A university rehabilitation group needs a powered walker with a height-adjustable table, for gait research. Its patients can stand but can't walk safely alone: they lean on their forearms, walk inside the machine and steer it by hand. Some push themselves up on it from a chair. The group builds the walkers itself with local job shops and alters them between studies, so they must come apart with hand tools.

The walker works indoors, on level floors and access ramps. It carries two depth cameras (160 × 40 × 30 mm, 1/4-20 UNC thread), one aimed at the trunk and one at the feet, both re-aimable. It also carries a 50 × 50 × 70 mm scanner looking ahead, a 19 V computer, and a 10.1 inch touch screen facing the patient. It records forearm load and nearby obstacles. A stop control must hold the walker while the computer goes on recording.

| Need | Target or limit |
|---|---|
| Volume | 5 a year |
| Parts and shop work | up to EUR 15,000 each |
| Mass | up to 100 kg |
| Length × width | up to 1,450 × 1,000 mm |
| Clear width for the patient | at least 500 mm |
| Forearm height above floor | 900 to 1,300 mm, powered |
| Load on forearm supports, also while lifting | 1,000 N |
| Load shared by two handholds behind | 1,000 N, without tipping (test to ISO 11199-3) |
| Speed; ramp | 0.9 m/s; 1 in 12 |
| Hand force to start; for full steering | up to 25 N; up to 60 N |
| Steering re-centres under resting hands | 200 N |
| Supply; connected load | 24 V battery; 560 W |
| Upper camera above table | at least 300 mm |
| Cameras keep their aim | in a 2 g knock |
| Power off | rolls by hand, no tools |

---

**1. The handholds set the worst load**

Forearms press about 110 mm behind the lifting columns, which is mild. A patient rising from a chair pushes down on grips whose middle lies 502 mm behind them. That load sizes columns, legs and wheelbase.

**2. Two columns at the sides, wheels behind, batteries in front**

One column in front of the patient would take over 1,000 N × 0.5 m = 500 N m, and lifting columns of this class stand 400 N m. Two side columns take 500 N × 0.502 m = 251 N m each and leave the walking space open: 572 mm between the tubes, 552 mm between the motor boxes on top.

The drive axle lies 382 mm behind the columns, so the handle load acts 120 mm behind the axle and tips with 120 N m. The two batteries alone, 12.6 kg and 842 mm ahead of the axle, resist with 104 N m. The columns and the box add the rest.

The legs are flat oval tube, 60 × 30 × 3, in S355. Beside the column's foot, 570 N at the axle × 339 mm = 193 N m gives 51 MPa of bending. The walker's own weight adds to that, and so does the twist from a wheel that stands 102 mm outboard of its leg. The front frame is lighter: 2 mm wall, S235.

**3. More lift than the range asks for**

A two-tube column can just do it: tubes of about 590 mm with 400 mm of travel. It would meet both limits with nothing spare, and the group will want the table low for seated patients. I buy three-stage columns with 650 mm of travel, which put the forearm between 819 and 1,469 mm. At full height the tubes still overlap by 164 mm or more.

Each column lifts 1,200 N. Half the patient's load and half of a 22 kg table make about 610 N before friction. Buying them complete also serves the price.

**4. Motors along the legs**

A motor with brake and encoder is 158 mm long. Two of them in line with the axle would leave only 280 mm between them. A worm turns the drive through a right angle, so the motors lie under the legs.

- **Ratio:** a four-start worm on 40 teeth, then 17 to 43 teeth, gives 25.3 to 1. At 4,000 rpm a 120 mm wheel runs at 0.99 m/s.
- **Ramp:** 186 kg of walker and patient on 1 in 12 needs 152 N, plus 36 N rolling at 2%. That is 5.6 N m a wheel; the drive is rated at 7.
- **Holding:** a worm this steep can run backwards, so each motor has a spring-applied 2 N m brake. Through the gears it holds about 840 N at the tyre, losses ignored.
- **Rolling by hand:** half a turn of a lever pushes the pinion 8.8 mm along its shaft, clear of a 7.5 mm wide gear. A spring returns it.

A complete wheelchair gearmotor would save shop work, but it would fix the motor's direction, the release and the mounting. I buy motor, worm set and bearings, and make case, shafts and spur gears. The cases are milled, since ten a year don't pay for a casting pattern.

**5. A bar that moves, but not under resting hands**

A fixed bar with force sensors gives the patient no feel of a command. A slide can jam when one hand pushes harder. Instead both stems stand on a 12 mm rod that rocks 6° each way for forward and reverse. They lean 15° each way for steering, linked as a parallelogram.

Each spring is preloaded and stopped at neutral, so there is a true starting force. With the grips 200 mm above the rod:

- **Forward:** 97 N × 38 mm ÷ 200 mm = about 18 N to start.
- **Reverse:** 189 N preload, 36 N to start. The table is pitched 5°, front up, so the stems lean back. Resting hands pull toward reverse with 200 N × 0.2 m × sin 5° = 3.5 N m. The forward spring's 3.7 N m would barely hold that; this one gives 7.2.
- **Reverse stop:** the hands' 7.6 N m meets 11.2 N m of spring.
- **Steering:** 16 N to start and about 50 N at 7°, where the controller must be set to give the full command. At the stop 10.4 N m meets 19 N m.

Two-track potentiometers read both motions, so the controller can detect a worn track.

**6. A table that joins the columns without forcing them**

Folded side rails, a cross tube and rear handles make one welded frame. Each rail pivots on its front screw until a small wedge lands on the motor box; the rear screw then clamps it through a slot. The column feet have slots of 1.5 mm each way to follow the frame's width.

The handles are 25 × 3 tube in S355. 500 N on each grip gives 120 N m at the rail's end, or 117 MPa. The top is plywood, with a load cell under each forearm pad.

**7. Camera arms that are set once**

A gooseneck sways and a plain mast can't be re-aimed. Each arm is a chain of link pairs and slit clamps on 10 mm rods. The last adjustment is the camera's own friction hinge.

**8. Power, stop and leads**

Drives 300 W, lifts 140 W and the computer's converter 120 W make 560 W by their ratings. With losses each drive draws 8 A and each lift 5 A; converter and control board add about 7 A, so 33 A would flow if everything ran at once. The control board therefore locks the lifts while the wheels drive, through a lead to their control box. The main fuse is 40 A, with two 12 V 22 Ah batteries in series. The stop button opens the contactor and closes both brakes, while the computer keeps its own branch.

One wrapped bundle hangs from each side of the table, long enough for the full lift, and is clipped inside the box. Drive leads are tied along the legs.

**Making**

- **Sawn and welded:** frame, handles, stems.
- **Laser-cut and folded:** panels, rails, tray, screen support. No tooling.
- **Milled in aluminium:** gear cases, covers, flanges, pad bases, clamps.
- **Turned:** shafts, plungers, spacers. Gears are hobbed, hardened and ground.
- **Printed in PA12:** camera cradles, screen clamps, sensor parts.
- **Bought:** columns, motors, worm sets, wheels, casters, electronics.

**Assembly and service**

1. Weld and paint the frame; fit the casters.
2. Build each gearbox on the bench, both shafts entering the case together; bolt it under its leg.
3. Stand the columns with their foot bolts loose.
4. Fit floor, inner wall, batteries, panels, tray and covers.
5. Build the table complete and lower it on the columns. Tighten front screws, rear screws, then feet.
6. Add the camera arms. Open tray and covers to lay the leads, then close them.

Side covers lift off under two ball knobs each. Four screws free the tray, and two more the battery strap.

**Check**

- **Volume:** met; no process needs a mould or pattern.
- **Price:** not costed; parts and shop work must be priced against the EUR 15,000 before release. Bought columns and worm sets, and tool-free sheet work, serve it.
- **Mass:** to be weighed. The budget is 76 kg; the pieces add up to about 86.
- **Size:** met, about 1,293 × 904 mm. It won't pass a 900 mm door.
- **Clear width:** met, 552 mm between the motor boxes, 544 mm between release levers turned inward and 510 mm in the table's recess for the trunk. A recess that narrows toward the front, from 430 mm at its mouth, would miss by 70 mm or more, so this one keeps its width over its full depth. That leaves (760 − 510) ÷ 2 = 125 mm of top on each side.
- **Forearm height:** met, 819 to 1,469 mm.
- **Forearm load while lifting:** to be tested; friction may raise each column's load to about 920 N of its 1,200.
- **Handhold load:** met by calculation when shared; ISO 11199-3 to be tested. Missed on one hand: all of it on one handle could put 500 N m into one column, above its 400. Patients will rise that way, so the columns must be of a heavier class, rated well above 502 N m, at some cost in money and mass. Their tubes may be larger, so feet, motor boxes and clear width have to be worked out from the maker's drawing. Three changes in these lists hold up the release, and the model below doesn't have them yet: columns, stems with their springs, and gaiters.
- **Speed and ramp:** met, 0.99 m/s and 5.6 of 7 N m.
- **Hand forces:** met for forward without weight on the grips, 18 N to start, and for steering, 16 N to start and about 50 N in full, if the controller is set so; at the 15° stop it would be 96 N. Missed for reverse, 36 N to start: that is the price of a bar that doesn't creep back under resting hands. 200 N of resting hands also adds about 17 N to a forward start, which at 35 N misses too. The stems must be bent forward above the top tube until the grips stand plumb over the rod, so that resting hands pull neither way on the level, and the reverse preload must drop below 25 N × 200 ÷ 38 = 131 N. Bent stems can't go straight up through the top tube's slots, so their way in has to be worked out as well. Up the ramp a forward start still misses: resting hands add 200 N × sin 4.8° = 17 N, and a spring that holds them down the ramp needs as much again, 33 N or more in all. The group must say before release whether the 25 N counts there.
- **Re-centring:** met by calculation for the leaning stems on the level; friction to be tested. Up the ramp the hands' 200 N × 0.2 m × sin 15.8° = 10.9 N m comes within 3% of the reverse spring's 11.2 N m, too close to call met before that test. Grips plumb over the rod would miss it down the ramp, where at the forward stop the hands' 200 N × 0.2 m × sin 10.8° = 7.5 N m beats the forward spring's 6.9 N m. That spring must be stronger, within the same 131 N of preload, and both springs have to be worked out again for the ramp.
- **Supply:** 24 V is met. The load while driving, 23 A or about 550 W, is too close to 560 W to call met before the current is measured. With the columns lifting at full power at the same time it would be missed, at 33 A or about 790 W, so the control board locks the lifts while the wheels drive. At full load 528 Wh lasts under an hour.
- **Upper camera:** met, about 344 mm above the table.
- **2 g knock:** to be tested; about 6 N m of grip against 4 N m is an estimate.
- **Rolling by hand:** met; half a turn of each lever frees its wheel, without tools.
- **Stop:** met by calculation with both levers in drive: the brakes hold about 840 N at each tyre, and the ramp pulls with 152 N. The tyres' grip is to be tested. The computer's branch leaves ahead of the contactor, so it goes on recording.
- **Cameras and sensing:** met as drawn. Both cameras can be re-aimed, the scanner looks ahead above nine sonars, and the load cells read the forearms.
- **Taking apart:** met for drives, columns, box, table and arms, which are all screwed on. Bearings pressed on the gearbox shafts need a hand puller.

Weak spots: the stems move in open slots that can pinch fingers; a rubber gaiter must close each slot. It has only 40 mm of stem below the grip to stretch over, so its shape has to be worked out with the bent stems, and its stiffness counts toward the hand forces. The turn springs and the reverse spring reach about 830 MPa, so they must be shot-peened, which the parts list doesn't ask for yet, and they still need a life test. Only 26 mm clears the floor under the gear cases.

design.py (build123d, millimetres) builds the pieces and their assembly, and ends with product, the parts list, where each made piece names the folder of its shop programs. Its other words: bodies: what moves as one, the first standing still; joins: how the copies of a body hold; joints: a tree, each at 0 in the pose drawn; flexible: thin and springy; stops: copies that meet at the end of a range; loops: pins that close a linkage; couples: gears, screws, belts and cables; followers: pushed along until they touch; rolls: how it runs on the floor; springs: their two ends; cables: drawn only; order: each copy with the way it comes from, and how far; show: about six seconds of the product at work; along: threaded on before the wire is fixed; in_place: wound, tied or threaded where it sits; carries: the load of its use; yearly: how many are made in a year; spec: the ratings, loads, sizes and flows of such a product; turn: leaves its place by turning; drives: what moves each axis; tools: tool points with their payload; tolerances: datums, sizes and fits that matter, by piece. Part 1 of 5:

FILE: design.py
"""Powered smart walker for gait rehabilitation. x across (the walker's right is -x), -y forward, z up."""
import math
from functools import cache

from build123d import *


# ---------------------------------------------------------------- sizes
CLEAR = {3: 3.4, 4: 4.5, 5: 5.5, 6: 6.6}  # clearance holes
PITCH = {3: 0.5, 4: 0.7, 5: 0.8, 6: 1.0, 8: 1.25, 10: 1.5}
CLINCH = {3: (4.2, 6.3, 1.5), 4: (5.4, 7.9, 2)}  # self-clinching nuts: hole, body, height
RIVET_NUT = {4: (6, 6.9, 10, 4.5, 4.7), 5: (7, 7.9, 11.9, 5.5, 5.6)}  # reduced head: hole, head, length, thread, neck
GROMMETS = {"Cover grommet": (23, 18, 1.5, 28), "Panel grommet": (20, 15, 2, 25), "Lid grommet": (10, 7, 1.5, 14)}  # hole, bore, sheet, flange
LEAD_IN = 0.4
STRETCH = 0.97  # the bore of a rubber grip or cap against what it sits on
THIN, SHEET, THICK = 1.5, 2, 3  # sheet gauges

# frame
COLUMN_X = 326
OVAL_W, OVAL_H, OVAL_WALL = 60, 30, 2
LEG_WALL = 3  # the legs take the whole moment of a patient who pushes up on the rear handles
FRAME_Z = 124
FRAME_TOP = FRAME_Z + OVAL_H
LEG_END = 402
TAPER = 13  # each side of the box closes in toward the front
FRONT_Y, FRONT_HALF = -540, 247
PANEL_Y = -45
RAIL_INSET, MEMBER_Y = 33, -505  # the frame's middle line behind the panels
RAIL_SCREWS = (110, 310, 400)  # along the side panel
CASTER_X, CASTER_Y = 226, -480
BOSS_D, BOSS_H = 34, 20
CASTER_D, CASTER_TRAIL, CASTER_GAP, CASTER_TREAD, CASTER_SWING = 100, 28, 32, 21, 56

# box
BOX_BOTTOM, BOX_TOP = FRAME_Z - THIN, 414
PANEL_FOOT, PANEL_LAP, PANEL_RETURN = 44, 52, 50
LEDGE_SCREWS, LEDGE_Z = (60, 257, 391), 397
LEDGE_FROM, LEDGE_TO, LEDGE_W, LEDGE_H = 50, 486, 48, 26
LEDGE_TAB = (60, 10)  # behind and round its nut; two under each ledge take the tray's screws, and so tie the side panel's top to inner wall and front panel
POD_SCREWS, POD_Z = (80, 260), 379
SPARE_HOLES = [(76, 366), (37, 336), (23, 340), (23, 324), (21, 299), (35, 297), (20, 275), (55, 265), (61, 259), (75, 258), (222, 387),
               (240, 388), (240, 381), (244, 374), (259, 368), (243, 261), (256, 256), (327, 299), (343, 296), (349, 296), (327, 264)]
SPARE_SCREWS = [(231, 387), (350, 366)]
FRONT_HOLES, GAUGE_HOLES = [(-121, 355), (125, 358), (152, 354)], [(x, z) for x in (-23, 23) for z in (333, 342)]
CLIP_AT, CLIP_WASHER = (41, 347), 0.5  # a lined clip grips each bundle inside its side panel
CLIP_D, CLIP_W, CLIP_T, CLIP_LINER, CLIP_BEND, CLIP_HOLE, CLIP_SCREW, CLIP_END = 16, 12, 0.8, 1.5, 1.5, 5.3, 14.5, 20.5
COVER_W, KNOBS, KNOB_INSET = 54, (72, 240), 36
BUNDLE_AT, BUNDLE_D, COVER_THROAT = 32, 17, 18
TIE_W, TIE_T, LEG_TIE_Y, BUNDLE_TIE_X = 4.8, 1.3, 85, 280  # cable ties
SEAM_Y = -349
WALL_Y, WALL_HALF, WALL_SCREWS = -346, 232, (-180, 0, 180)
FLOOR_REAR, FLOOR_FRONT = -318, -534
FLOOR_TOP = FRAME_TOP + SHEET
BATTERY, BATTERY_Y = (181, 77, 167), -460
STRAP_W, STRAP_SCREW, STRAP_TAB, STRAP_GAP, STRAP_SIDE = 30, 200, 30, 4.5, 5.5  # foam fills the gaps above and round the batteries, and takes up their tolerance
FOAM, BATTERY_PAD, TAB_PAD = (26, 6), 140, 20  # the strip, and the lengths cut from it
TRAY_W, TRAY_L, TRAY_RIM, TRAY_Y = 456, 290, 16, -438
TRAY_SCREWS = [(x, y) for x in (-205, 205) for y in (-362, -524)]
TRAY_FLOOR = BOX_TOP + 2 * THIN
COMPUTER, COMPUTER_AT, COMPUTER_SCREWS, HUB_AT = (102, 194, 34), (-131, -464), (-40, 40), (-156, -425)
SCANNER_AT, SCANNER_SCREWS = (-24, -554), [(-18, -18), (18, -18)]
SONAR_PLAN = [(225, 0), (191, 0), (152, 45), (92, 58)]  # across, and out from the front panel
SONAR_Z0, SONAR_Z1, SONAR_LOW, SONAR_HIGH, SONAR_PAIR = 182, 322, 230, 277, 50
SONAR_SMALL, SONAR_LARGE = 18, 24
SONAR_STUD_X, SONAR_STUD_Z = 209, (214, 286)
SONAR_HUB_SCREWS = [(-62, SONAR_HIGH), (62, SONAR_HIGH), (-80, SONAR_LOW), (80, SONAR_LOW)]
STRIP_X, STRIP_W, STRIP_T, STRIP_Z, STRIP_SCREWS = 237, 22, 6, (176, 400), (190, 344)
SWITCH_AT, SWITCH_CUT, GAUGE_AT, GAUGE_CUT = (-67, 346), (28.5, 22), (-3, 352), (42, 13)
CONTACTOR_X, FUSE_X, POWER_Z, POWER_EARS = -157, 164, 352, 44
BOARD, BOARD_AT, BOARD_HOLES, BOARD_RISE = (130, 100, 1.6), (-100, 310), [(x, y) for x in (-60, 0, 60) for y in (-45, 45)], 8
SOCKETS = {"supply": (-49, 41), "stop": (-32, 41), "contactor": (-14, 41), "driver": (18, 41), "sonars": (40, 41), "right drive": (-42, -41), "left drive": (-18, -41), "table": (22, -41),
           "left cell": (47, -41), "charger": (-55, -13), "lift": (-55, 14), "usb": (8, 0)}
SHROUDS, SHROUD_PITCH, SHROUD_PEG = {"supply": 2, "contactor": 3, "stop": 4}, 3.96, (-1.5, 3.4, 1.4)  # JST VH sockets: ways, and the locating peg from pin 1 with its hole
CONVERTER_AT, CONVERTER_EARS, CHARGER_AT, CHARGER_D, BRANCH_AT, CHARGE_FUSE_AT = (110, 310), 90, (0, 220), 16, (12, 290), (60, 235)

# wheel drive: u outboard from the gearbox's middle, v rearward and h up from the axle
WHEEL_D, WHEEL_W, RIM_D, SPOKES = 120, 32, 102, 8
DRIVE_X, AXLE_Y = 338, 382
CASE_U, COVER_T, CASE_WALL = 40, 10, 10
CASE_FRONT, CASE_REAR, CASE_BOTTOM, CASE_TOP = -34, 72, -34, 58
CASE_ROOM = [(-29.5, -29.5, 29), (62, -29.5, 22), (62, 36, 12), (-29.5, 36, 12)]
CASE_BOLTS = [(31, -10), (31, 24), (31, 58), (-6, 62)]
COVER_SCREWS, COVER_DOWELS = [(-12, 47), (20, 47), (66, 50), (64, -26), (-25, -25)], [(4, 47), (67, 5)]
COVER_RIBS, RIB_ENDS = range(-14, 35, 8), (-22, 56)
PRY_NOTCH, GREASE_AT = (14, 26), (22, 0)
FLANGE_T, FLANGE_SPIGOT, FLANGE_SCREWS = 12, 26, [(-24, 52), (24, 52), (-10, -27), (10, -27)]
MOTOR_D, MOTOR_H, MOTOR_SPIGOT, MOTOR_PCD = 63, 24, 20, 45
MOTOR_CAN, MOTOR_CAP, MOTOR_BRAKE, MOTOR_ENCODER = 82, 112, 140, 158  # where each ends behind the mounting face
SPUR_MODULE, PINION_TEETH, GEAR_TEETH, BACKLASH = 1.25, 17, 43, 0.12
WORM_STARTS, WORM_TEETH, WORM_LEAD, WORM_CENTRES = 4, 40, 13.14, 27.8  # module 1, lead angle 17
WORM_TIP, WORM_ROOT, WORM_GROOVE, WORM_HALF, WORM_WHEEL_W = 15.7, 11.2, 0.9, 10, 9
WORM_WHEEL_D, WHEEL_POCKET, WHEEL_BORE, ROOT_GAP = 45, (25, 7.5), 12, 0.25  # the pocket takes the released pinion and its spring
WHEEL_BOSS, COLLAR_D, SLEEVE_D = (22, 25.5), 17, 12  # the worm wheel's boss is pressed up to the countershaft's collar; a sleeve stops the pinion
THRUST_V, THRUST_RISE, CAP_PCD = 65.5, 1.5, 36  # the worm's bearing, clamped by both rings
GEAR_FACE, PINION_FACE, PINION_HUB, PINION_BORE, POINTING = (-18.8, -11.3), (-18.8, -9.8), (16, -3), 10, 1.8
THROW, PIN_GAP, KEY_PLAY = 4.5, 0.2, 0.04  # the release pin's crank, its gap to the pinion in drive, and a sliding keyway's play (D10)
CRANK_H, CRANK_SUNK = 9, 6.5  # the release pin is pressed down to its hole's flat floor, and passes 0.9 over the slide key
MESH_SPRING = (19, 1.2, 3, 28)  # outside, wire, coils, free length: 13 N in drive, 24 N released
DETENT_H, DETENT_GAP, DETENT_BALL, DIMPLE = 42, 0.3, 4.5, 3.8  # holds the lever at both ends with 0.5 N m
SENSOR_D, SENSOR_L, SENSOR_GAP = 8, 30, 0.8  # sees the pinion only while it is in mesh
AXLE_D, HUB_U, HUB_END, AXLE_END, TYRE_U = 15, 68, 96, 114, 90
HUB_BOSS, SPACER_FLANGE, WHEEL_WASHER = 30, (28, 3), (28, 4, 10.5)  # the nut clamps hub, spacer and the bearing's inner ring against the axle's shoulder
HOUSING_SPIGOT, HOUSING_PCD, HOUSING_END, OUTER_BEARING_U = 40, 56, 64, 45
HOUSING_FLANGE, HOUSING_NOSE, HOUSING_RIBS, HOUSING_RIB, RIB_FILLET = (68, 5), 44, 4, 5, 6
SEALS, SEAL_W, MOTOR_SEAL_Z = {"Shaft seal": (20, 35), "Motor seal": (8, 22)}, 7, -8  # DIN 3760: shaft, bore
ENCODER_TURN, ENCODER_SOCKET, PLUG_H, BRAKE_EARS = 60, (22, 27), 10, 60  # each encoder is clocked outboard, so that its plug clears the leg
LEVER_U, LEVER_D, LEVER_TOP, LEVER_ARM, LEVER_BEND = -16, 6, 159, 48, 12
SPINDLE_D, SPINDLE_TOP, SPINDLE_SOCKET, SPINDLE_RING, SPINDLE_PIN, SPINDLE_STOP = 14, 80, 14, 51, 73, 61
BEARINGS = {"629": (9, 26, 8), "608": (8, 22, 7), "6902": (15, 28, 7), "6002": (15, 32, 9)}
# Each gearbox bearing is pressed on its k5 shaft by the inner ring, and then slides into an H7 seat; both are drawn size on size
DOWEL_PRESS = 0.02  # a pin that must stay is this much tight
DOWEL_POSITION = 0.02  # the zone in which a cover dowel's hole lies
SPRING_PINS = {"Lever pin": (2.5, 12), "Post pin": (4, 20)}
SHIM, END_FLOAT = 0.3, 0.1  # the shim in the case is picked to centre the worm wheel under the worm, those in the cover to leave this float

# lifting columns, bought complete
STROKE, RAISED = 650, 290
LOWER, MIDDLE, UPPER, TUBE_WALL, TUBE_R = (80, 50), (73, 43), (66, 36), 1.5, 3
FOOT, FOOT_BOLTS, SEAT_T, BOTTOM_T, FOOT_T = (84, 86), (64, 70), 6, 3, 5
FOOT_SLOT = 3  # each column shifts 1.5 each way, and is bolted tight only when the table is on
LOWER_L, MIDDLE_L, UPPER_L, HEAD_T = 508, 510, 490, 8
MIDDLE_CLOSED, UPPER_CLOSED = 172, 193  # their lower ends with the table down
SLIDER_T, SLIDER_H, SLIDER_L, PEG_D, PEG_H, PEG_PITCH, SLIDER_DOWN, SLIDER_UP = 1.97, 22, 56, 5, 1.4, 44, 24, 22
BLOCK_PIN_Z, CARRIER_H, NUT_H, SPINDLE_LEAD, SPINDLE_SCREWS = 8, 18, 24, 6, 28
PAD_Z, PAD_SIZE, PAD_HOLES = 533, (36, 66, 6), 40
DECK_W, DECK_T, CHEEK_T, DECK_FRONT, DECK_REAR, LID_H, LID_CABLE = 100, 8, 6, -40, 136, 35, (-20, 14)  # the box round the lift motor
LIFT_FEET, LIFT_FOOT_H = [(-24, -26), (24, -26), (-20, 28)], 6
BOX_SCREWS, BOX_SCREW_H = (-24, 124), 18

# table: y rearward and w up in the table's own frame, from its underside above the columns
TABLE_Z, TABLE_PITCH, TABLE_T = 1040, 5, 18
TABLE_PLAN = [(380, -70, 120), (380, 420, 70), (255, 420, 45), (255, 252, 20)]  # the recess keeps its width for the trunk
TABLE_SCREWS = [(341, 60), (341, 230)]
RAIL_X, RAIL_H, RAIL_FLANGE, RAIL_FRONT, RAIL_REAR, RAIL_HEEL = 379, 56, 48, -185, 270, 236
RAIL_HOLE, RAIL_SLOT, RAIL_SEAT = 6.2, 2, (88, 128)  # each rail pivots on its front screw until its seat lands; the rear screw, in a slot, only clamps it
CROSS, CROSS_Y, CROSS_W = (50, 20, 2), -72, -32
HANDLE_D, HANDLE_WALL, HANDLE_FROM, HANDLE_TO, HANDLE_GRIP, HANDLE_TIES = 25, 3, 150, 608, 205, (286, 318, 350)
TOP_TUBE, TOP_TUBE_Y, SUPPORT_HALF = (80, 40, 3), -144, 361
TOP_SCREWS, TOP_BLANKS = [(348, -125), (348, -165)], (313, 326)
SUPPORT_Y, SUPPORT_LEAN = -252, 26
WING = [(SUPPORT_HALF, 56, 6), (255, 57, 120), (195, 75, 120), (152, 80, 3), (152, 188, 8)]
SCREEN, SCREEN_S, WINDOW, CLAMP_X, CLAMP_S = (232, 158, 9), 100, (216, 134), 135, (60, 158)
VIDEO_AT, TOUCH_AT = (-72, 110), (70, 125)
KEYPAD_AT, KEYPAD_SCREWS = (292, -222), (-45, 45)
STOP_Y, STOP_HOLE, STOP_ROOM, STOP_PANEL = -32, 22.3, 46, 5
ARM_PAD_X, ARM_PAD_Y, PAD_BASE = 251, 118, (146, 180, 22)
PAD_SCREWS, PAD_POCKET, CARRIER = [(-66, 80), (66, 80), (0, -80)], (-69, -36, 69, 70), (126, 148, 6)
CELL, CELL_Y, CELL_HOLES = (130, 40, 13), -62, (106, 20)
CUSHION, CUSHION_Y = (138, 160, 30), -8

# handlebar
ROD_D, ROD_Y, ROD_W, JOURNAL_D = 12, -150, -69, 10
BUSH_OVER = 0.08  # a bush's bore is so much over size until it is pressed into its hanger
STEM_X, STEM_D, STEM_TOP, GRIP_L, GRIP_D = 184, 22, 181, 101, 36
BLOCK, BLOCK_UP, BLOCK_DOWN, FORK_UP, PIN_D = 22, 48, 11, 10.5, 5
TAIL, TAIL_L = 20, 82
TIE_ARM, TIE, SPRING_ARM, PUSH_ARM, POT_ARM = 17, (18, 6), 36, 38, 50
TIE_SUNK = 9  # the tie screw's shoulder stands so deep in the stem block
SHOULDER_SCREW_D = 8  # shoulder diameter, h8
SHOULDER_SCREW_L = 16  # shoulder length, +0.25 / 0
SHOULDER_SCREW_M = 6  # thread, major diameter
SHOULDER_SCREW_PITCH = 1  # thread pitch
SHOULDER_SCREW_B = 11  # thread length below the shoulder, neck included
SHOULDER_SCREW_NECK = 4.58  # neck diameter between thread and shoulder
SHOULDER_SCREW_NECKW = 2.6  # neck length, without thread
SHOULDER_SCREW_RELIEF = 2  # grinding relief under the head, where the shoulder doesn't guide
SHOULDER_SCREW_HEAD = 13  # head diameter
SHOULDER_SCREW_K = 5.5  # head height
SHOULDER_SCREW_HEX = 4  # hexagon socket, across flats
SHOULDER_SCREW_SOCKET = 3.3  # socket depth
PUSH, TURN = 6, 15  # each way from the middle
HANGER_X, HANGER_W, HANGER_T = 266.5, 20, 5
HANGER_HEAD, HANGER_REACH, HANGER_SCREWS = (40, 16), 28, [(17, -12), (17, 12)]
INNER_HANGER_X, INNER_NECK, INNER_HEAD = 82, 14, 24  # a second bearing inside each stem
POST, POST_GAP, POST_FLOOR, FORK_SLOT = 20, 24, 24, 4.12
PLUNGER_D, PLUNGER_HEAD, PLUNGER_DOME = 8, 5, 16
GUIDE_PRESS, GUIDE_NOSE = 12, (13.5, 27)  # a turn plunger's guide reaches up inside its spring
PUSH_PIN, PUSH_FLANGE, PUSH_SLEEVE, ROD_STOP = (8, 14), (22, 3), (10.6, 28), 11
ROD_WASHER, ROD_TAP = (20, 1.2, 5.3), 14
CAGE_SCREWS, CAGE_SIDE, CAGE_REAR, POT_SCREWS, POT_PANEL = [(14, -26), (-14, 26)], 26, 34, 25, 33
PUSH_SPRING, REVERSE_SPRING, TURN_SPRING = (16, 2.5, 7.5, 39.5), (16, 2.5, 6, 42), (20, 3, 5.5, 42)  # outside, wire, coils, free length
SPRING_L, TURN_SPRING_L = 35, 39  # as fitted

# camera arms; headings run from straight up, positive forward
BAR, BAR_Z, BAR_REAR, BAR_FRONT = (30, 10), 946, -38, -352
BAR_POST, BAR_POST_Y, BAR_SCREWS = (20, 40), -75, (-65, -85)
KNUCKLE, JAW_W, JAW_L, JAW_T, JAW_R, JAW_GAP, JAW_SCREW = 22, 36, 36, 7, 5, 1, 9
LINK_ROD_D, LINK_ROD_L, LINK_W, LONG_LINK, SHORT_LINK = 10, 37, 20, 117, 80
UPPER_ROOT, UPPER_CHAIN = (-260, 968), [(KNUCKLE, 0), (SHORT_LINK, 31), (KNUCKLE, 18), (LONG_LINK, 19), (KNUCKLE, 0), (LONG_LINK, -17), (KNUCKLE, -20)]
LOWER_ROOT, LOWER_CHAIN = (-324, 963.5), [(KNUCKLE, 90), (SHORT_LINK, 118), (KNUCKLE, 158), (SHORT_LINK, 186), (KNUCKLE, 265)]
ARM_FOOT, ARM_FOOT_H = (30, 25), 34
CRADLE_LEAN, CAMERA_DOWN, CAMERA_TILT = (17, -18), (5, 34), 20  # upper, lower
CRADLE_TOP, CAMERA_HINGE, CAMERA_RISE, CAMERA = 21, (17, 33), 21, (160, 40, 30)
TRIPOD_D, TRIPOD_PITCH = 6.35, 1.27  # 1/4-20 UNC
RANGER_AT, RANGER_SCREWS = (-26, 918), 37
FERRITE, FERRITE_AT, FERRITE_LEAN = (14, 27), (36, -325, 1315), 9  # on the upper camera's lead

# ---------------------------------------------------------------- sizes that follow
X, Y, Z = Vector(1, 0, 0), Vector(0, 1, 0), Vector(0, 0, 1)
UP, DOWN = (Align.CENTER, Align.CENTER, Align.MIN), (Align.CENTER, Align.CENTER, Align.MAX)


def sin(a):
    return math.sin(math.radians(a))


def cos(a):
    return math.cos(math.radians(a))


def tan(a):
    return math.tan(math.radians(a))


def side_x(y, inset=0):
    """Half the box's width at y, inset from the side panel's face."""
    return FRONT_HALF + (y - FRONT_Y) * tan(TAPER) - inset / cos(TAPER)


PANEL_L = (PANEL_Y - FRONT_Y - SHEET) / cos(TAPER)
ALONG, INWARD = Vector(-sin(TAPER), -cos(TAPER), 0), Vector(-cos(TAPER), sin(TAPER), 0)
KNEE_Y = FRONT_Y + (COLUMN_X - side_x(FRONT_Y, RAIL_INSET)) / tan(TAPER)
CORNER_X = side_x(MEMBER_Y, RAIL_INSET)
FRAME_RAIL_L = (KNEE_Y - MEMBER_Y) / cos(TAPER)
SPUR_CENTRES = SPUR_MODULE * (PINION_TEETH + GEAR_TEETH) / 2
COUNTER_H = MOTOR_H - WORM_CENTRES
COUNTER_V = math.sqrt(SPUR_CENTRES**2 - COUNTER_H**2)
SHIFT, MESH_SPRING_L = 2 * THROW - PIN_GAP, round(WHEEL_POCKET[1] - PINION_FACE[1], 2)
DETENT_V = COUNTER_V + SPINDLE_D / 2 + DETENT_GAP
DIMPLE_R = (SPINDLE_D - 0.05 - DIMPLE) / 2
SENSOR_V = COUNTER_V + SPUR_MODULE * (PINION_TEETH / 2 + 1) + SENSOR_GAP
SPLIT_U, FLOOR_U = COVER_T - CASE_U, CASE_U - CASE_WALL
PLATE_T = FRAME_Z - WHEEL_D / 2 - CASE_TOP
SEAT_TOP = FRAME_TOP + SEAT_T
LOWER_Z = SEAT_TOP + BOTTOM_T + FOOT_T
MIDDLE_Z, UPPER_Z = MIDDLE_CLOSED + RAISED / 2, UPPER_CLOSED + RAISED
HEAD_Z = UPPER_Z + UPPER_L + HEAD_T
DECK_Z = HEAD_Z + DECK_T
BAR_TOP = BAR_Z + BAR[1]
PUSH_SEAT = PUSH_PIN[0] / 2 + PUSH_FLANGE[1]
CAGE_HALF = PUSH_SEAT + SPRING_L
POST_X = STEM_X - BLOCK / 2 - PLUNGER_HEAD - TURN_SPRING_L - POST / 2


# ---------------------------------------------------------------- features
def at(point, z=Z, x=None):
    return Location(Plane(origin=Vector(point), x_dir=x, z_dir=z))


def on_side(side, s, z, inset=0):
    """A point s along the side panel from its rear edge."""
    p = Vector(side_x(PANEL_Y), PANEL_Y, z) + ALONG * s + INWARD * inset
    return Vector(side * p.X, p.Y, p.Z)


def outline(points, plane=Plane.XY):
    """A polygon; a third number rounds that corner."""
    area = sum(a[0] * b[1] - b[0] * a[1] for a, b in zip(points, [*points[1:], points[0]]))
    with BuildSketch(plane) as shape:
        Polygon(*[p[:2] for p in (points if area > 0 else points[::-1])], align=None)
        for p in points:
            if len(p) > 2 and p[2]:
                fillet(shape.vertices().sort_by_distance((p[0], p[1], 0))[0], p[2])
    return shape.sketch


def square(x0, y0, x1, y1, r=0, plane=Plane.XY):
    return outline([(x0, y0, r), (x1, y0, r), (x1, y1, r), (x0, y1, r)], plane)


def both_halves(points):
    return [*points, *[(-p[0], *p[1:]) for p in reversed(points)]]


def grid(w, h):
    return [(a * w / 2, b * h / 2) for a in (-1, 1) for b in (-1, 1)]


def ear_points(x, span, z):
    return [(x - span / 2, z), (x + span / 2, z)]


def circle_of(d, count, start=45):
    return [(d / 2 * cos(start + k * 360 / count), d / 2 * sin(start + k * 360 / count)) for k in range(count)]


def block(x0, y0, z0, x1, y1, z1, r=0, mode=Mode.ADD):
    extrude(square(x0, y0, x1, y1, r, Plane.XY.offset(z0)), z1 - z0, mode=mode)


def pegs(points, d, length, way=Z, mode=Mode.ADD):
    with Locations(*[at(p, way) for p in points]):
        Cylinder(d / 2, length, align=UP, mode=mode)


def holes(points, d, depth, way=Z, mouth=0):
    """Holes from the points along way; mouth is the diameter of a 90 degree countersink or lead-in."""
    pegs(points, d, depth, way, Mode.SUBTRACT)
    if mouth:
        with Locations(*[at(p, way) for p in points]):
            Cone(mouth / 2, d / 2, (mouth - d) / 2, align=UP, mode=Mode.SUBTRACT)


def seats(points, d, depth, way=Z):
    holes(points, d, depth, way, d + 2 * LEAD_IN)


def clinch_holes(points, d, depth, way=Z):
    holes(points, CLINCH[d][0], depth, way)


def rivet_holes(points, d, depth, way=Z):
    """Countersunk, so that the rivet nuts lie flush."""
    holes(points, RIVET_NUT[d][0], depth, way, RIVET_NUT[d][1])


def broken(profile, size=LEAD_IN):
    """A turned profile (radius, z) with its square outside corners chamfered."""
    turn = sum(a[0] * b[1] - b[0] * a[1] for a, b in zip(profile, [*profile[1:], profile[0]]))
    points = []
    for a, p, b in zip([profile[-1], *profile], profile, [*profile[1:], profile[0]]):
        before, after = Vector(p) - Vector(a), Vector(b) - Vector(p)
        sharp = abs(before.dot(after)) < 1e-6 and before.cross(after).Z * turn > 0
        if sharp and p[0] > 0 and min(before.length, after.length) > 2.2 * size:
            points += [tuple(Vector(p) - before.normalized() * size)[:2], tuple(Vector(p) + after.normalized() * size)[:2]]
        else:
            points.append(p)
    return points


def stepped(start, *steps, bore=0):
    """The profile of a shaft from start, through (diameter, where it ends) steps."""
    points, z = [(bore / 2, start)], start
    for d, end in steps:
        points += [(d / 2, z), (d / 2, end)]
        z = end
    return [*points, (bore / 2, z)]


def turned(profile, mode=Mode.ADD):
    revolve(outline(profile, Plane.XZ), Axis.Z, mode=mode)


def folded(corners, t, plane=Plane.XY):
    """The section of a sheet whose middle runs through the corners, bent at an inside radius of one thickness."""
    path = [Vector(c) for c in corners]
    ways = [(b - a).normalized() for a, b in zip(path, path[1:])]
    left, right = [], []
    for p, before, after in zip(path, [ways[0], *ways], [*ways, ways[-1]]):
        normal = Z.cross((before + after).normalized())
        shift, turn = normal * (t / 2 / normal.dot(Z.cross(before))), round(before.cross(after).Z, 6)
        left.append(((p + shift).X, (p + shift).Y, turn and (t if turn > 0 else 2 * t)))
        right.append(((p - shift).X, (p - shift).Y, turn and (2 * t if turn > 0 else t)))
    return outline(right + left[::-1], plane)


def setback(t, angle=90):
    return 2 * t * tan(angle / 2)


def flange(a, b, t, reach, angle=90):
    """Folds a flange up from the plate on z = 0 that lies left of a to b, the outside corner of the bend."""
    along = (Vector(b) - Vector(a)).normalized()
    plane = Plane(origin=Vector(a), x_dir=along.cross(Z), z_dir=-along)
    corner, leg = -t / 2 * tan(angle / 2), reach - t / 2 * tan(angle / 2)
    section = folded([(-setback(t, angle) - 1, t / 2), (corner, t / 2), (corner + leg * cos(angle), t / 2 + leg * sin(angle))], t, plane)
    extrude(section, (Vector(b) - Vector(a)).length, dir=along)


def tube(w, h, wall, r, start, end, mitres=(0, 0)):
    """A rectangular or flat oval tube along z; a mitre leans that end across its width."""
    with BuildSketch(Plane.XY.offset(start - w)) as section:
        for inset, mode in ((0, Mode.ADD), (wall, Mode.SUBTRACT)):
            if r == h / 2:
                SlotOverall(w - 2 * inset, h - 2 * inset, mode=mode)
            else:
                RectangleRounded(w - 2 * inset, h - 2 * inset, r - inset, mode=mode)
    extrude(section.sketch, end - start + 2 * w)
    for z, mitre, keep in ((start, mitres[0], Keep.TOP), (end, mitres[1], Keep.BOTTOM)):
        split(bisect_by=Plane(origin=(0, 0, z), z_dir=(-sin(mitre), 0, cos(mitre))), keep=keep)


def pipe(d, bore, length):
    with BuildPart() as part:
        Cylinder(d / 2, length, align=UP)
        holes([(0, 0)], bore, length)
    return part.part


def prism(flats, start, end, mode=Mode.ADD):
    extrude(outline(circle_of(flats / cos(30), 6, 0), Plane.XY.offset(start)), end - start, mode=mode)


def keyway(z, length, width, floor):
    """A round-ended keyway on the +x side of a shaft."""
    with BuildSketch(Plane.YZ.offset(floor)) as slot:
        with Locations((0, z)):
            SlotOverall(length, width, rotation=90)
    extrude(slot.sketch, 2 * width, mode=Mode.SUBTRACT)


def involute(module, teeth, plane):
    """The face of a 20 degree gear with a tooth on +x."""
    pitch, pressure = module * teeth / 2, math.radians(20)
    base, root, tip = pitch * math.cos(pressure), pitch - 1.25 * module, pitch + module

    def flank(r, k, side):
        roll = math.acos(min(base / r, 1))
        half = math.pi / 2 / teeth - BACKLASH / 2 / pitch + math.tan(pressure) - pressure - math.tan(roll) + roll
        return r * math.cos(2 * math.pi * k / teeth + side * half), r * math.sin(2 * math.pi * k / teeth + side * half)

    radii = [max(base, root), pitch, tip]
    edges = []
    for k in range(teeth):
        for side in (-1, 1):
            edges.append(Edge.make_three_point_arc(*[flank(r, k, side) for r in radii]))
            if root < base:
                edges.append(Edge.make_line(flank(root, k, side), flank(base, k, side)))
        edges += [Edge.make_line(flank(tip, k, -1), flank(tip, k, 1)), Edge.make_line(flank(root, k, 1), flank(root, k + 1, -1))]
    return plane.from_local_coords(Face(Wire(edges)))


def other_hand(part):
    return mirror(part, about=Plane.XZ)


TABLE = Location((0, 0, TABLE_Z), (-TABLE_PITCH, 0, 0))
FACE = Plane(origin=(0, SUPPORT_Y, 0), x_dir=X, z_dir=(0, -cos(SUPPORT_LEAN), -sin(SUPPORT_LEAN)))  # the screen support's forward face


# ---------------------------------------------------------------- frame
LEG_L, CORNER_MITRE = LEG_END - KNEE_Y, (90 - TAPER) / 2


@cache
def make_leg():
    with BuildPart() as leg:
        tube(OVAL_W, OVAL_H, LEG_WALL, OVAL_H / 2, 0, LEG_L, (0, TAPER / 2))
    return leg.part


@cache
def make_frame_rail():
    first = (Vector(COLUMN_X, KNEE_Y) - on_side(1, 0, 0)).dot(ALONG)
    with BuildPart() as rail:
        tube(OVAL_W, OVAL_H, OVAL_WALL, OVAL_H / 2, 0, FRAME_RAIL_L, (-TAPER / 2, CORNER_MITRE))
        for way in (Y, -Y):  # for floor and panel, alike on both faces; those left open vent the frame
            rivet_holes([Z * (s - first) - way * OVAL_H / 2 for s in RAIL_SCREWS], 4, OVAL_WALL, way)
    return rail.part


@cache
def make_front_member():
    with BuildPart() as member:
        tube(OVAL_W, OVAL_H, OVAL_WALL, OVAL_H / 2, -CORNER_X, CORNER_X, (-CORNER_MITRE, CORNER_MITRE))
    return member.part


@cache
def make_leg_cap():
    with BuildPart() as cap:
        with BuildSketch():
            SlotOverall(OVAL_W, OVAL_H)
        extrude(amount=SHEET)
    return cap.part


def foot_plate(t, slotted=True):
    block(-FOOT[0] / 2, -FOOT[1] / 2, 0, FOOT[0] / 2, FOOT[1] / 2, t, 5)
    if not slotted:
        return holes(grid(*FOOT_BOLTS), 6, t)
    with BuildSketch() as bolts:
        with Locations(*grid(*FOOT_BOLTS)):
            SlotCenterToCenter(FOOT_SLOT, CLEAR[6])
    extrude(bolts.sketch, t, mode=Mode.SUBTRACT)


@cache
def make_column_seat():
    with BuildPart() as seat:
        foot_plate(SEAT_T, slotted=False)
        holes(ear_points(0, SPINDLE_SCREWS, 0), 12, SEAT_T)  # room for the spindle screws' heads
    return seat.part


BOSS = broken(stepped(0, (BOSS_D, BOSS_H), bore=10))


@cache
def make_caster_boss():
    with BuildPart() as boss:
        turned(BOSS)  # M10 for the caster's stem
    return boss.part


@cache
def make_drive_plate():
    with BuildPart() as plate:
        block(-CASE_U, CASE_FRONT + 4, 0, CASE_U, CASE_REAR, PLATE_T, 4)
        holes(CASE_BOLTS, CLEAR[5], PLATE_T)
        holes([(LEVER_U, COUNTER_V)], 13, PLATE_T)
        block(LEVER_U - 14, COUNTER_V - 1.55, 0, LEVER_U + 14, COUNTER_V + 13, PLATE_T, 1, Mode.SUBTRACT)  # the stop pin swings half a turn in it
    return plate.part


@cache
def make_drive_cheek():
    with BuildPart() as cheek:
        extrude(outline([(CASE_FRONT + 4, 0), (CASE_REAR - 4, 0), (CASE_REAR - 4, 12, 3), (CASE_REAR - 14, 24, 3), (CASE_FRONT + 4, 24, 3)]), THICK)
    return cheek.part


# ---------------------------------------------------------------- box
@cache
def make_left_side_panel():
    """x runs forward from the rear edge, y up from the floor, z inward."""
    back, front, foot = setback(THIN), PANEL_L - setback(THIN, 90 - TAPER), BOX_BOTTOM + setback(THIN)
    with BuildPart() as panel:
        extrude(outline([(back, 156), (16, 152), (16, foot), (front, foot), (front, BOX_TOP), (back, BOX_TOP)]), THIN)
        flange((20, BOX_BOTTOM), (420, BOX_BOTTOM), THIN, PANEL_FOOT)
        flange((PANEL_L, foot + 1), (PANEL_L, BOX_TOP - 8), THIN, PANEL_LAP, 90 - TAPER)
        flange((0, BOX_TOP - 1), (0, 235), THIN, PANEL_RETURN)
        holes([(s, LEDGE_Z) for s in LEDGE_SCREWS] + [(s, POD_Z) for s in POD_SCREWS], CLEAR[4], THIN)
        clinch_holes([CLIP_AT], 4, THIN)
        holes(SPARE_HOLES, CLEAR[3], THIN)
        holes(SPARE_SCREWS, 3, THIN)
        holes([(s, BOX_BOTTOM, RAIL_INSET) for s in RAIL_SCREWS[::2]], CLEAR[4], THIN, Y)
        for x, heights, d in ((SONAR_STUD_X, SONAR_STUD_Z, 6), (STRIP_X - 4, STRIP_SCREWS, CLINCH[3][0])):  # pressed studs and nuts
            lap = side_x(FRONT_Y + SHEET) - x
            holes([(PANEL_L + lap * sin(TAPER), z, lap * cos(TAPER)) for z in heights], d, THIN, (-cos(TAPER), 0, sin(TAPER)))
    return panel.part


@cache
def make_right_side_panel():
    return other_hand(make_left_side_panel())


@cache
def make_front_panel():
    """x runs toward the walker's right, y up from the floor, z inward."""
    with BuildPart() as panel:
        block(-FRONT_HALF, BOX_BOTTOM, 0, FRONT_HALF, BOX_TOP - setback(SHEET), SHEET)
        flange((220, BOX_TOP), (-220, BOX_TOP), SHEET, 26)
        holes([(x, BOX_TOP, y - FRONT_Y) for x, y in TRAY_SCREWS[1::2]], CLEAR[4], SHEET, -Y)
        holes([(side * SONAR_STUD_X, z) for side in (-1, 1) for z in SONAR_STUD_Z], CLEAR[6], SHEET)
        holes(ear_points(-CONTACTOR_X, POWER_EARS, POWER_Z) + ear_points(-FUSE_X, POWER_EARS, POWER_Z), CLEAR[4], SHEET)
        holes([(4 - STRIP_X, z) for z in STRIP_SCREWS] + [(-x, z) for x, z in FRONT_HOLES], CLEAR[3], SHEET)
        holes([(-x, z) for x, z in GAUGE_HOLES], 2.5, SHEET)
        holes([(0, SONAR_LOW + 20)], GROMMETS["Panel grommet"][0] + 0.2, SHEET)  # the sonars' lead, with room for the coat
        for (x, z), (w, h) in ((SWITCH_AT, SWITCH_CUT), (GAUGE_AT, GAUGE_CUT)):
            block(-x - w / 2, z - h / 2, 0, -x + w / 2, z + h / 2, SHEET, mode=Mode.SUBTRACT)
    return panel.part


@cache
def make_corner_strip():
    with BuildPart() as strip:
        block(-STRIP_W / 2, -STRIP_T / 2, STRIP_Z[0], STRIP_W / 2, STRIP_T / 2, STRIP_Z[1])
        holes([(-4, -STRIP_T / 2, z) for z in STRIP_SCREWS], CLEAR[3], STRIP_T, Y)
    return strip.part


@cache
def make_left_ledge():
    """The angle behind the side panel's top edge that carries cover and lid"""
    with BuildPart() as ledge:
        block(LEDGE_FROM, BOX_TOP - LEDGE_H + 6, 0, LEDGE_TO, BOX_TOP - setback(SHEET), SHEET)
        for s in LEDGE_SCREWS:
            block(s - 10, BOX_TOP - LEDGE_H, 0, s + 10, BOX_TOP - 10, SHEET)
        flange((LEDGE_TO, BOX_TOP), (LEDGE_FROM, BOX_TOP), SHEET, LEDGE_W)
        clinch_holes([(s, LEDGE_Z) for s in LEDGE_SCREWS], 4, SHEET)
        holes([(s, BOX_TOP, KNOB_INSET - THIN) for s in KNOBS], 4, SHEET, -Y)
    return ledge.part


@cache
def make_right_ledge():
    return other_hand(make_left_ledge())


@cache
def make_ledge_tab():
    """x runs from its nut to under the ledge"""
    length, half = LEDGE_TAB
    with BuildPart() as tab:
        block(-half, -half, 0, length, half, SHEET, 3)
        clinch_holes([(0, 0)], 4, SHEET)
    return tab.part


@cache
def make_side_cover():
    """x runs forward from the panel's rear edge, y outward."""
    seam = (PANEL_Y - SEAM_Y - 0.5) / cos(TAPER)
    with BuildPart() as cover:
        extrude(outline([(0, 0, 2), (0, -COVER_W, 2), (seam + COVER_W * tan(TAPER), -COVER_W, 2), (seam, 0, 2)]), THIN)
        holes([(s, -KNOB_INSET) for s in KNOBS], CLEAR[4], THIN)
        holes([(BUNDLE_AT, -KNOB_INSET)], GROMMETS["Cover grommet"][0], THIN)
        block(BUNDLE_AT - COVER_THROAT / 2, -COVER_W, 0, BUNDLE_AT + COVER_THROAT / 2, -KNOB_INSET, THIN, mode=Mode.SUBTRACT)  # the bundle goes in from the side, with its plugs on
    return cover.part


def computer_screws():
    return [(COMPUTER_AT[0], COMPUTER_AT[1] + y) for y in COMPUTER_SCREWS]


def scanner_screws():
    return [(SCANNER_AT[0] + x, SCANNER_AT[1] + y) for x, y in SCANNER_SCREWS]


@cache
def make_lid():
    with BuildPart() as lid:
        extrude(outline(both_halves([(FRONT_HALF, FRONT_Y, 2), (side_x(SEAM_Y), SEAM_Y, 2)])), THIN)
        holes(TRAY_SCREWS + computer_screws(), CLEAR[4], THIN)
    return lid.part


@cache
def make_tray():
    x, rear, front, back = TRAY_W / 2, TRAY_Y + TRAY_L / 2, TRAY_Y - TRAY_L / 2, setback(THIN)
    with BuildPart() as tray:
        block(back - x, front + back, 0, x - back, rear - back, THIN)
        gap = back + 0.2
        for a, b in (((gap - x, front), (x - gap, front)), ((x, front + gap), (x, rear - gap)), ((x - gap, rear), (gap - x, rear)), ((-x, rear - gap), (-x, front + gap))):
            flange(a, b, THIN, TRAY_RIM)
        holes(TRAY_SCREWS + computer_screws(), CLEAR[4], THIN)
        holes(scanner_screws(), CLEAR[3], THIN)
    return tray.part


def floor_screws():
    return [tuple(on_side(side, s, 0, RAIL_INSET))[:2] for side in (-1, 1) for s in RAIL_SCREWS[1:]]


def floor_nuts():
    return [(x, WALL_Y + 16) for x in WALL_SCREWS] + ear_points(0, 2 * STRAP_SCREW, BATTERY_Y)


@cache
def make_floor():
    with BuildPart() as floor:
        extrude(outline(both_halves([(side_x(FLOOR_FRONT, 8), FLOOR_FRONT, 5), (side_x(FLOOR_REAR, 8), FLOOR_REAR, 5)])), SHEET)
        holes(floor_screws(), CLEAR[4], SHEET)
        clinch_holes(floor_nuts(), 4, SHEET)
    return floor.part


CONVERTER_SCREWS = ear_points(CONVERTER_AT[0], CONVERTER_EARS, CONVERTER_AT[1])
BRANCH_SCREWS = [p for x, z in (BRANCH_AT, CHARGE_FUSE_AT) for p in ear_points(x, POWER_EARS, z)]


def board_posts():
    return [(BOARD_AT[0] + x, BOARD_AT[1] + z) for x, z in BOARD_HOLES]


@cache
def make_inner_wall():
    """Closes the battery bay and carries the boards"""
    foot, top = FLOOR_TOP + SHEET / 2, BOX_TOP - SHEET / 2
    with BuildPart() as wall:
        extrude(folded([(25, foot), (0, foot), (0, top), (-27, top)], SHEET, Plane.YZ), WALL_HALF, both=True)
        holes([(x, 16, FLOOR_TOP) for x in WALL_SCREWS], CLEAR[4], SHEET)
        holes([(x, y - WALL_Y, BOX_TOP) for x, y in TRAY_SCREWS[::2]], CLEAR[4], SHEET, -Z)
        for points, d in ((board_posts(), 4.2), (CONVERTER_SCREWS, CLINCH[4][0]), (BRANCH_SCREWS, CLEAR[4]), ([CHARGER_AT], CHARGER_D + 0.3)):
            holes([(x, -SHEET / 2, z) for x, z in points], d, SHEET, Y)
    return wall.part


@cache
def make_battery_strap():
    """z points down from its top; four tabs locate the batteries"""
    x, y, foot = BATTERY[0] + STRAP_SIDE + SHEET / 2, BATTERY[1] / 2 + STRAP_SIDE + SHEET, BATTERY[2] + STRAP_GAP + SHEET / 2
    with BuildPart() as strap:
        extrude(folded(both_halves([(STRAP_SCREW + 10, foot), (x, foot), (x, SHEET / 2)]), SHEET, Plane.XZ), STRAP_W / 2, both=True)
        for middle, _ in ear_points(0, BATTERY[0], 0):
            a, b = middle - STRAP_W / 2, middle + STRAP_W / 2
            block(a, setback(SHEET) - y, 0, b, y - setback(SHEET), SHEET)
            flange((a, -y), (b, -y), SHEET, STRAP_TAB)
            flange((b, y), (a, y), SHEET, STRAP_TAB)
        holes([(x, y, BATTERY[2] + STRAP_GAP) for x, y in ear_points(0, 2 * STRAP_SCREW, 0)], CLEAR[4], SHEET)
    return strap.part


def sonar_line():
    """The middle of the sonar housing's sheet, from the front panel's face."""
    return both_halves([(x, -out - THIN / 2) for x, out in SONAR_PLAN])


def on_facet(k, z, shift=0):
    """The place on the outside of facet k, 1 to 5 from the left, shifted from its middle."""
    a, b = (Vector(p) for p in sonar_line()[k:k + 2])
    along = (a - b).normalized()
    return at((a + b) / 2 + along * shift + along.cross(Z) * THIN / 2 + Z * z, along.cross(Z), along)


SMALL_SONARS = [on_facet(k, SONAR_LOW) for k in (1, 2, 4, 5)] + [on_facet(3, SONAR_LOW, x) for x in (-SONAR_PAIR, SONAR_PAIR)]
LARGE_SONARS = [on_facet(k, SONAR_HIGH) for k in (2, 3, 4)]
SONAR_HUB_PLACES = [on_facet(3, z, x) for x, z in SONAR_HUB_SCREWS]
SONAR_BLANKS = [on_facet(k, SONAR_HIGH + 5) for k in (1, 5)]


@cache
def make_sonar_housing():
    with BuildPart() as housing:
        extrude(folded(sonar_line(), THIN, Plane.XY.offset(SONAR_Z0 + THIN)), SONAR_Z1 - SONAR_Z0 - 2 * THIN)
        for places, d in ((SMALL_SONARS, SONAR_SMALL + 0.3), (LARGE_SONARS, SONAR_LARGE + 0.3), (SONAR_HUB_PLACES, CLEAR[3]), (SONAR_BLANKS, 3)):
            with Locations(*places):
                Cylinder(d / 2, THIN, align=DOWN, mode=Mode.SUBTRACT)
        holes([(side * SONAR_STUD_X, 0, z) for side in (-1, 1) for z in SONAR_STUD_Z], CLEAR[6], THIN, -Y)
    return housing.part

@cache
def make_sonar_cap():
    with BuildPart() as cap:
        extrude(outline(both_halves([(SONAR_PLAN[1][0] + 1, 0), *[(x + 0.3, -out - THIN) for x, out in SONAR_PLAN[1:]]])), THIN)
    return cap.part


@cache
def make_control_board():
    with BuildPart() as board:
        block(-BOARD[0] / 2, -BOARD[1] / 2, 0, BOARD[0] / 2, BOARD[1] / 2, BOARD[2])
        holes(BOARD_HOLES, 3.2, BOARD[2])
        holes([Vector(SOCKETS[name]) + SHROUD_PEG[:2] - X * SHROUD_PITCH * (ways - 1) / 2 for name, ways in SHROUDS.items()], SHROUD_PEG[2], BOARD[2])
    return board.part


# ---------------------------------------------------------------- wheel drives
def case_outline(u):
    return square(CASE_FRONT, CASE_BOTTOM, CASE_REAR, CASE_TOP, 2, Plane.YZ.offset(u))


def bearing_seat(size, point, way, play=0):
    bore, outside, width = BEARINGS[size]
    depth = width + SHIM + play
    seats([point], outside, depth, way)
    holes([point], outside - 4, depth + 0.6, way)  # clear of the inner ring


def cap_screws():
    return [(u, MOTOR_H + h) for u, h in circle_of(CAP_PCD, 3, 90)]


@cache
def make_left_gear_case():
    """Filled with grease; cover, flange and axle housing go on with liquid gasket"""
    with BuildPart() as case:
        extrude(case_outline(SPLIT_U), CASE_U - SPLIT_U)
        extrude(outline(CASE_ROOM, Plane.YZ.offset(SPLIT_U)), FLOOR_U - SPLIT_U, mode=Mode.SUBTRACT)
        bearing_seat("608", (FLOOR_U, COUNTER_V, COUNTER_H), X)
        seats([(0, CASE_REAR, MOTOR_H)], BEARINGS["629"][1], CASE_REAR - THRUST_V, -Y)
        holes([(0, CASE_REAR, MOTOR_H)], BEARINGS["629"][1] - 4, 22, -Y)
        holes([(u, CASE_REAR, h) for u, h in cap_screws()], 4, 11, -Y)
        holes([(LEVER_U, CASE_REAR, DETENT_H)], 8, CASE_REAR - COUNTER_V, -Y)
        holes([(LEVER_U, CASE_REAR, COUNTER_H)], SENSOR_D, 11, -Y)
        holes([(GREASE_AT[0], CASE_REAR, GREASE_AT[1])], 6, 11, -Y)
        seats([(CASE_U, 0, 0)], HOUSING_SPIGOT, CASE_WALL, -X)
        holes([(CASE_U, v, h) for v, h in circle_of(HOUSING_PCD, 4)], 4, 12, -X)
        seats([(0, CASE_FRONT, MOTOR_H)], FLANGE_SPIGOT, 18, Y)
        holes([(u, CASE_FRONT, h) for u, h in FLANGE_SCREWS], 4, 11, Y)
        holes([(SPLIT_U, v, h) for v, h in COVER_SCREWS], 4, 13, X)
        holes([(SPLIT_U, v, h) for v, h in COVER_DOWELS], 4, 7, X)
        holes([(u, v, CASE_TOP) for u, v in CASE_BOLTS], 5, 13, -Z)
        holes([(LEVER_U, COUNTER_V, CASE_TOP)], SPINDLE_D + 4.5, 3, -Z)
        seats([(LEVER_U, COUNTER_V, CASE_TOP - 3)], SPINDLE_D, 20, -Z)
    return case.part


@cache
def make_right_gear_case():
    return other_hand(make_left_gear_case())


@cache
def make_left_gear_cover():
    with BuildPart() as cover:
        extrude(case_outline(-CASE_U), COVER_T)
        bearing_seat("6902", (SPLIT_U, 0, 0), -X, END_FLOAT)
        bearing_seat("608", (SPLIT_U, COUNTER_V, COUNTER_H), -X, END_FLOAT)
        with BuildSketch(Plane.YZ.offset(SPLIT_U)):
            with Locations((sum(PRY_NOTCH) / 2, CASE_BOTTOM)):
                SlotCenterToCenter(PRY_NOTCH[1] - PRY_NOTCH[0], 4)
        extrude(amount=-1.5, mode=Mode.SUBTRACT)
        holes([(-CASE_U, v, h) for v, h in COVER_SCREWS], CLEAR[4], COVER_T, X, 9)
        holes([(SPLIT_U, v, h) for v, h in COVER_DOWELS], 4, 7, -X)
        with BuildSketch(Plane.YZ.offset(-CASE_U)):
            with Locations(*[(sum(RIB_ENDS) / 2, h) for h in COVER_RIBS]):
                SlotCenterToCenter(RIB_ENDS[1] - RIB_ENDS[0], 4)
        extrude(amount=0.5, mode=Mode.SUBTRACT)
    return cover.part


@cache
def make_right_gear_cover():
    return other_hand(make_left_gear_cover())


@cache
def make_motor_flange():
    """On the motor's axis, z toward the gears, x up."""
    with BuildPart() as plate:
        block(CASE_BOTTOM - MOTOR_H, -CASE_U, -FLANGE_T, CASE_TOP - MOTOR_H, CASE_U, 0, 3)
        pegs([(0, 0)], FLANGE_SPIGOT - 0.03, 3)
        seats([(0, 0, -FLANGE_T)], MOTOR_SPIGOT, FLANGE_T + 3)
        seats([(0, 0, 3)], SEALS["Motor seal"][1], 3 - MOTOR_SEAL_Z, -Z)  # the lip runs on the motor's shaft, short of its keyway
        holes(circle_of(MOTOR_PCD, 4), CLEAR[4], FLANGE_T, -Z, 9)
        holes([(h - MOTOR_H, u) for u, h in FLANGE_SCREWS], CLEAR[4], FLANGE_T, -Z)
    return plate.part


OUTER_SEAT, OUTER_END, HOUSING_FACE = BEARINGS["6002"][1] / 2, OUTER_BEARING_U + BEARINGS["6002"][2], CASE_U + HOUSING_FLANGE[1]
SEAL_SEAT, SEAL_FLOOR = SEALS["Shaft seal"][1] / 2, HOUSING_END - SEAL_W - 0.5
AXLE_HOUSING = broken([(OUTER_SEAT, 34), (HOUSING_SPIGOT / 2 - 0.015, 34), (HOUSING_SPIGOT / 2 - 0.015, CASE_U), (HOUSING_FLANGE[0] / 2, CASE_U), (HOUSING_FLANGE[0] / 2, HOUSING_FACE + 2),
                       (HOUSING_NOSE / 2, HOUSING_END - 1), (HOUSING_NOSE / 2 - 1, HOUSING_END), (SEAL_SEAT, HOUSING_END), (SEAL_SEAT, SEAL_FLOOR), (OUTER_SEAT - 2, SEAL_FLOOR),
                       (OUTER_SEAT - 2, OUTER_END), (OUTER_SEAT, OUTER_END)])
AXLE = broken(stepped(SPLIT_U - 7, (AXLE_D, GEAR_FACE[1]), (19, OUTER_BEARING_U), (AXLE_D, OUTER_END), (AXLE_D - 0.02, HUB_END - 1), (10, AXLE_END)))
SPACER_R, SPACER_BACK = SEALS["Shaft seal"][0] / 2, HUB_U - SPACER_FLANGE[1]
WHEEL_SPACER = broken([(AXLE_D / 2, OUTER_END), (SPACER_R - 0.8, OUTER_END), (SPACER_R, OUTER_END + 2.2), (SPACER_R, SPACER_BACK - 0.5), (SPACER_R + 0.5, SPACER_BACK),
                       (SPACER_FLANGE[0] / 2, SPACER_BACK), (SPACER_FLANGE[0] / 2, HUB_U), (AXLE_D / 2, HUB_U)], 0.3)
GEAR_KEY, WHEEL_KEY = (-20.5, 14, 5, 4.5), (81, 25, 5, 4.5)  # middle, length, width, floor
SLIDE_KEY, HUB_KEY, MOTOR_KEY = (-7, 22, 3, 3.2), (16.5, 16, 4, 3.5), (22, 14, 2, 2.8)
COUNTER_JOURNAL, _, COUNTER_SEAT = BEARINGS["608"]
COUNTERSHAFT = broken(stepped(SPLIT_U - COUNTER_SEAT, (COUNTER_JOURNAL, SPLIT_U), (PINION_BORE - 0.04, WHEEL_POCKET[1]), (WHEEL_BORE + 0.02, WHEEL_BOSS[1]), (COLLAR_D, FLOOR_U - 1),
                              (11, FLOOR_U), (COUNTER_JOURNAL, FLOOR_U + COUNTER_SEAT)), 0.3)
PINION_SLEEVE = broken(stepped(SPLIT_U, (SLEEVE_D, PINION_FACE[0]), bore=PINION_BORE), 0.2)
GEAR_BLANK = broken(stepped(SPLIT_U, (18, SPLIT_U + 1), (26, GEAR_FACE[0]), (SPUR_MODULE * (GEAR_TEETH + 2), GEAR_FACE[1]), bore=AXLE_D), 0.2)
PINION_BLANK = broken(stepped(PINION_FACE[0], (SPUR_MODULE * (PINION_TEETH + 2), PINION_FACE[1]), PINION_HUB, bore=PINION_BORE), 0.2)
WORM_START, WORM_SOCKET, WORM_SHOULDER, WORM_JOURNAL, WORM_TAIL = -32 - COUNTER_V, 18, THRUST_V - COUNTER_V, 7.5, 18.5
WORM_BLANK = broken([(0, WORM_START + WORM_SOCKET), (4, WORM_START + WORM_SOCKET), (4, WORM_START),
                     *stepped(WORM_START, (16, WORM_START + 22), (11, -WORM_HALF), (WORM_TIP, WORM_HALF), (11, WORM_SHOULDER), (9, WORM_SHOULDER + WORM_JOURNAL),
                              (8, WORM_SHOULDER + WORM_TAIL))[1:]], 0.3)
THRUST_CAP = broken([(0, 13), (11, 13), (11, THRUST_RISE), (13.02, THRUST_RISE), (13.02, 0), (22, 0), (22, 4), (13.5, 4), (13.5, 16), (0, 16)], 0.3)
RELEASE_SPINDLE = broken([*stepped(CRANK_H, (SPINDLE_D - 0.05, SPINDLE_RING - 1.05), (11.5, SPINDLE_RING + 1.05), (SPINDLE_D - 0.05, CASE_TOP - 3), (18, CASE_TOP - 0.1), (12, SPINDLE_TOP))[:-1],
                          (LEVER_D / 2, SPINDLE_TOP), (LEVER_D / 2, SPINDLE_TOP - SPINDLE_SOCKET), (0, SPINDLE_TOP - SPINDLE_SOCKET)], 0.2)


def ribbed_nose():
    with BuildSketch(Plane.XY.offset(HOUSING_FACE)) as nose:
        Circle(HOUSING_NOSE / 2)
        with PolarLocations(HOUSING_FLANGE[0] / 4 + 1, HOUSING_RIBS):
            Rectangle(HOUSING_FLANGE[0] / 2, HOUSING_RIB)
        fillet([v for v in nose.vertices() if abs(math.hypot(v.X, v.Y) - HOUSING_NOSE / 2) < 0.01], RIB_FILLET)
    return nose.sketch


@cache
def make_axle_housing():
    """The bearing's seat opens toward the gears and the seal's toward the wheel."""
    with BuildPart() as housing:
        turned(AXLE_HOUSING)
        with BuildSketch(Plane.XY.offset(HOUSING_FACE)) as field:
            Circle(HOUSING_FLANGE[0])
        extrude(field.sketch - ribbed_nose(), HOUSING_END - HOUSING_FACE, mode=Mode.SUBTRACT)
        holes([(x, y, CASE_U) for x, y in circle_of(HOUSING_PCD, 4)], CLEAR[4], HOUSING_FLANGE[1])
    return housing.part


@cache
def make_wheel_spacer():
    """Hardened and ground: the seal's lip runs on it. Its ends go on with liquid gasket"""
    with BuildPart() as spacer:
        turned(WHEEL_SPACER)
    return spacer.part


@cache
def make_axle():
    with BuildPart() as axle:
        turned(AXLE)
        keyway(*GEAR_KEY)  # DIN 6885
        keyway(*WHEEL_KEY)
    return axle.part


@cache
def make_countershaft():
    with BuildPart() as shaft:
        turned(COUNTERSHAFT)
        keyway(*SLIDE_KEY)
        keyway(*HUB_KEY)
    return shaft.part


@cache
def make_pinion_sleeve():
    with BuildPart() as sleeve:
        turned(PINION_SLEEVE)
    return sleeve.part


@cache
def make_thrust_cap():
    """Centres on the worm's bearing and clamps its outer ring"""
    with BuildPart() as cap:
        turned(THRUST_CAP)
        holes(circle_of(CAP_PCD, 3, 0), CLEAR[4], 4)
    return cap.part


def hub_keyway(key, start, end, play=0):
    block(0, -(key[2] + play) / 2, start, key[3] + key[2] + 0.2, (key[2] + play) / 2, end, mode=Mode.SUBTRACT)


def pointing(teeth):
    """From and to which radius a 90 degree groove runs along each tooth gap."""
    return SPUR_MODULE * teeth / 2 - 0.2, SPUR_MODULE * (teeth / 2 + 1) + 0.5


def spur_gear(blank, teeth, key, end, way, play=0):
    """The teeth are pointed at z = end, which faces along way, so that they slip into mesh."""
    start, stop = pointing(teeth)
    with BuildPart(mode=Mode.PRIVATE) as groove:
        extrude(outline([(0, -POINTING), (POINTING + 1, 1), (-POINTING - 1, 1)], Plane.YZ.offset(start)), stop - start)
        with Locations(at((start, 0, -POINTING), Z, X)):
            Cone(0, POINTING + 1, POINTING + 1, align=UP)
    with BuildPart() as gear:
        turned(blank)
        hub_keyway(key, SPLIT_U, 0, play)
        extrude(involute(SPUR_MODULE, teeth, Plane.XY.offset(SPLIT_U)), -SPLIT_U, dir=Z, mode=Mode.INTERSECT)
        with Locations(at((0, 0, end), way, X)):
            with PolarLocations(0, teeth, 180 / teeth):
                add(groove.part, mode=Mode.SUBTRACT)
    return gear.part


@cache
def make_axle_gear():
    return spur_gear(GEAR_BLANK, GEAR_TEETH, GEAR_KEY, GEAR_FACE[1], Z)
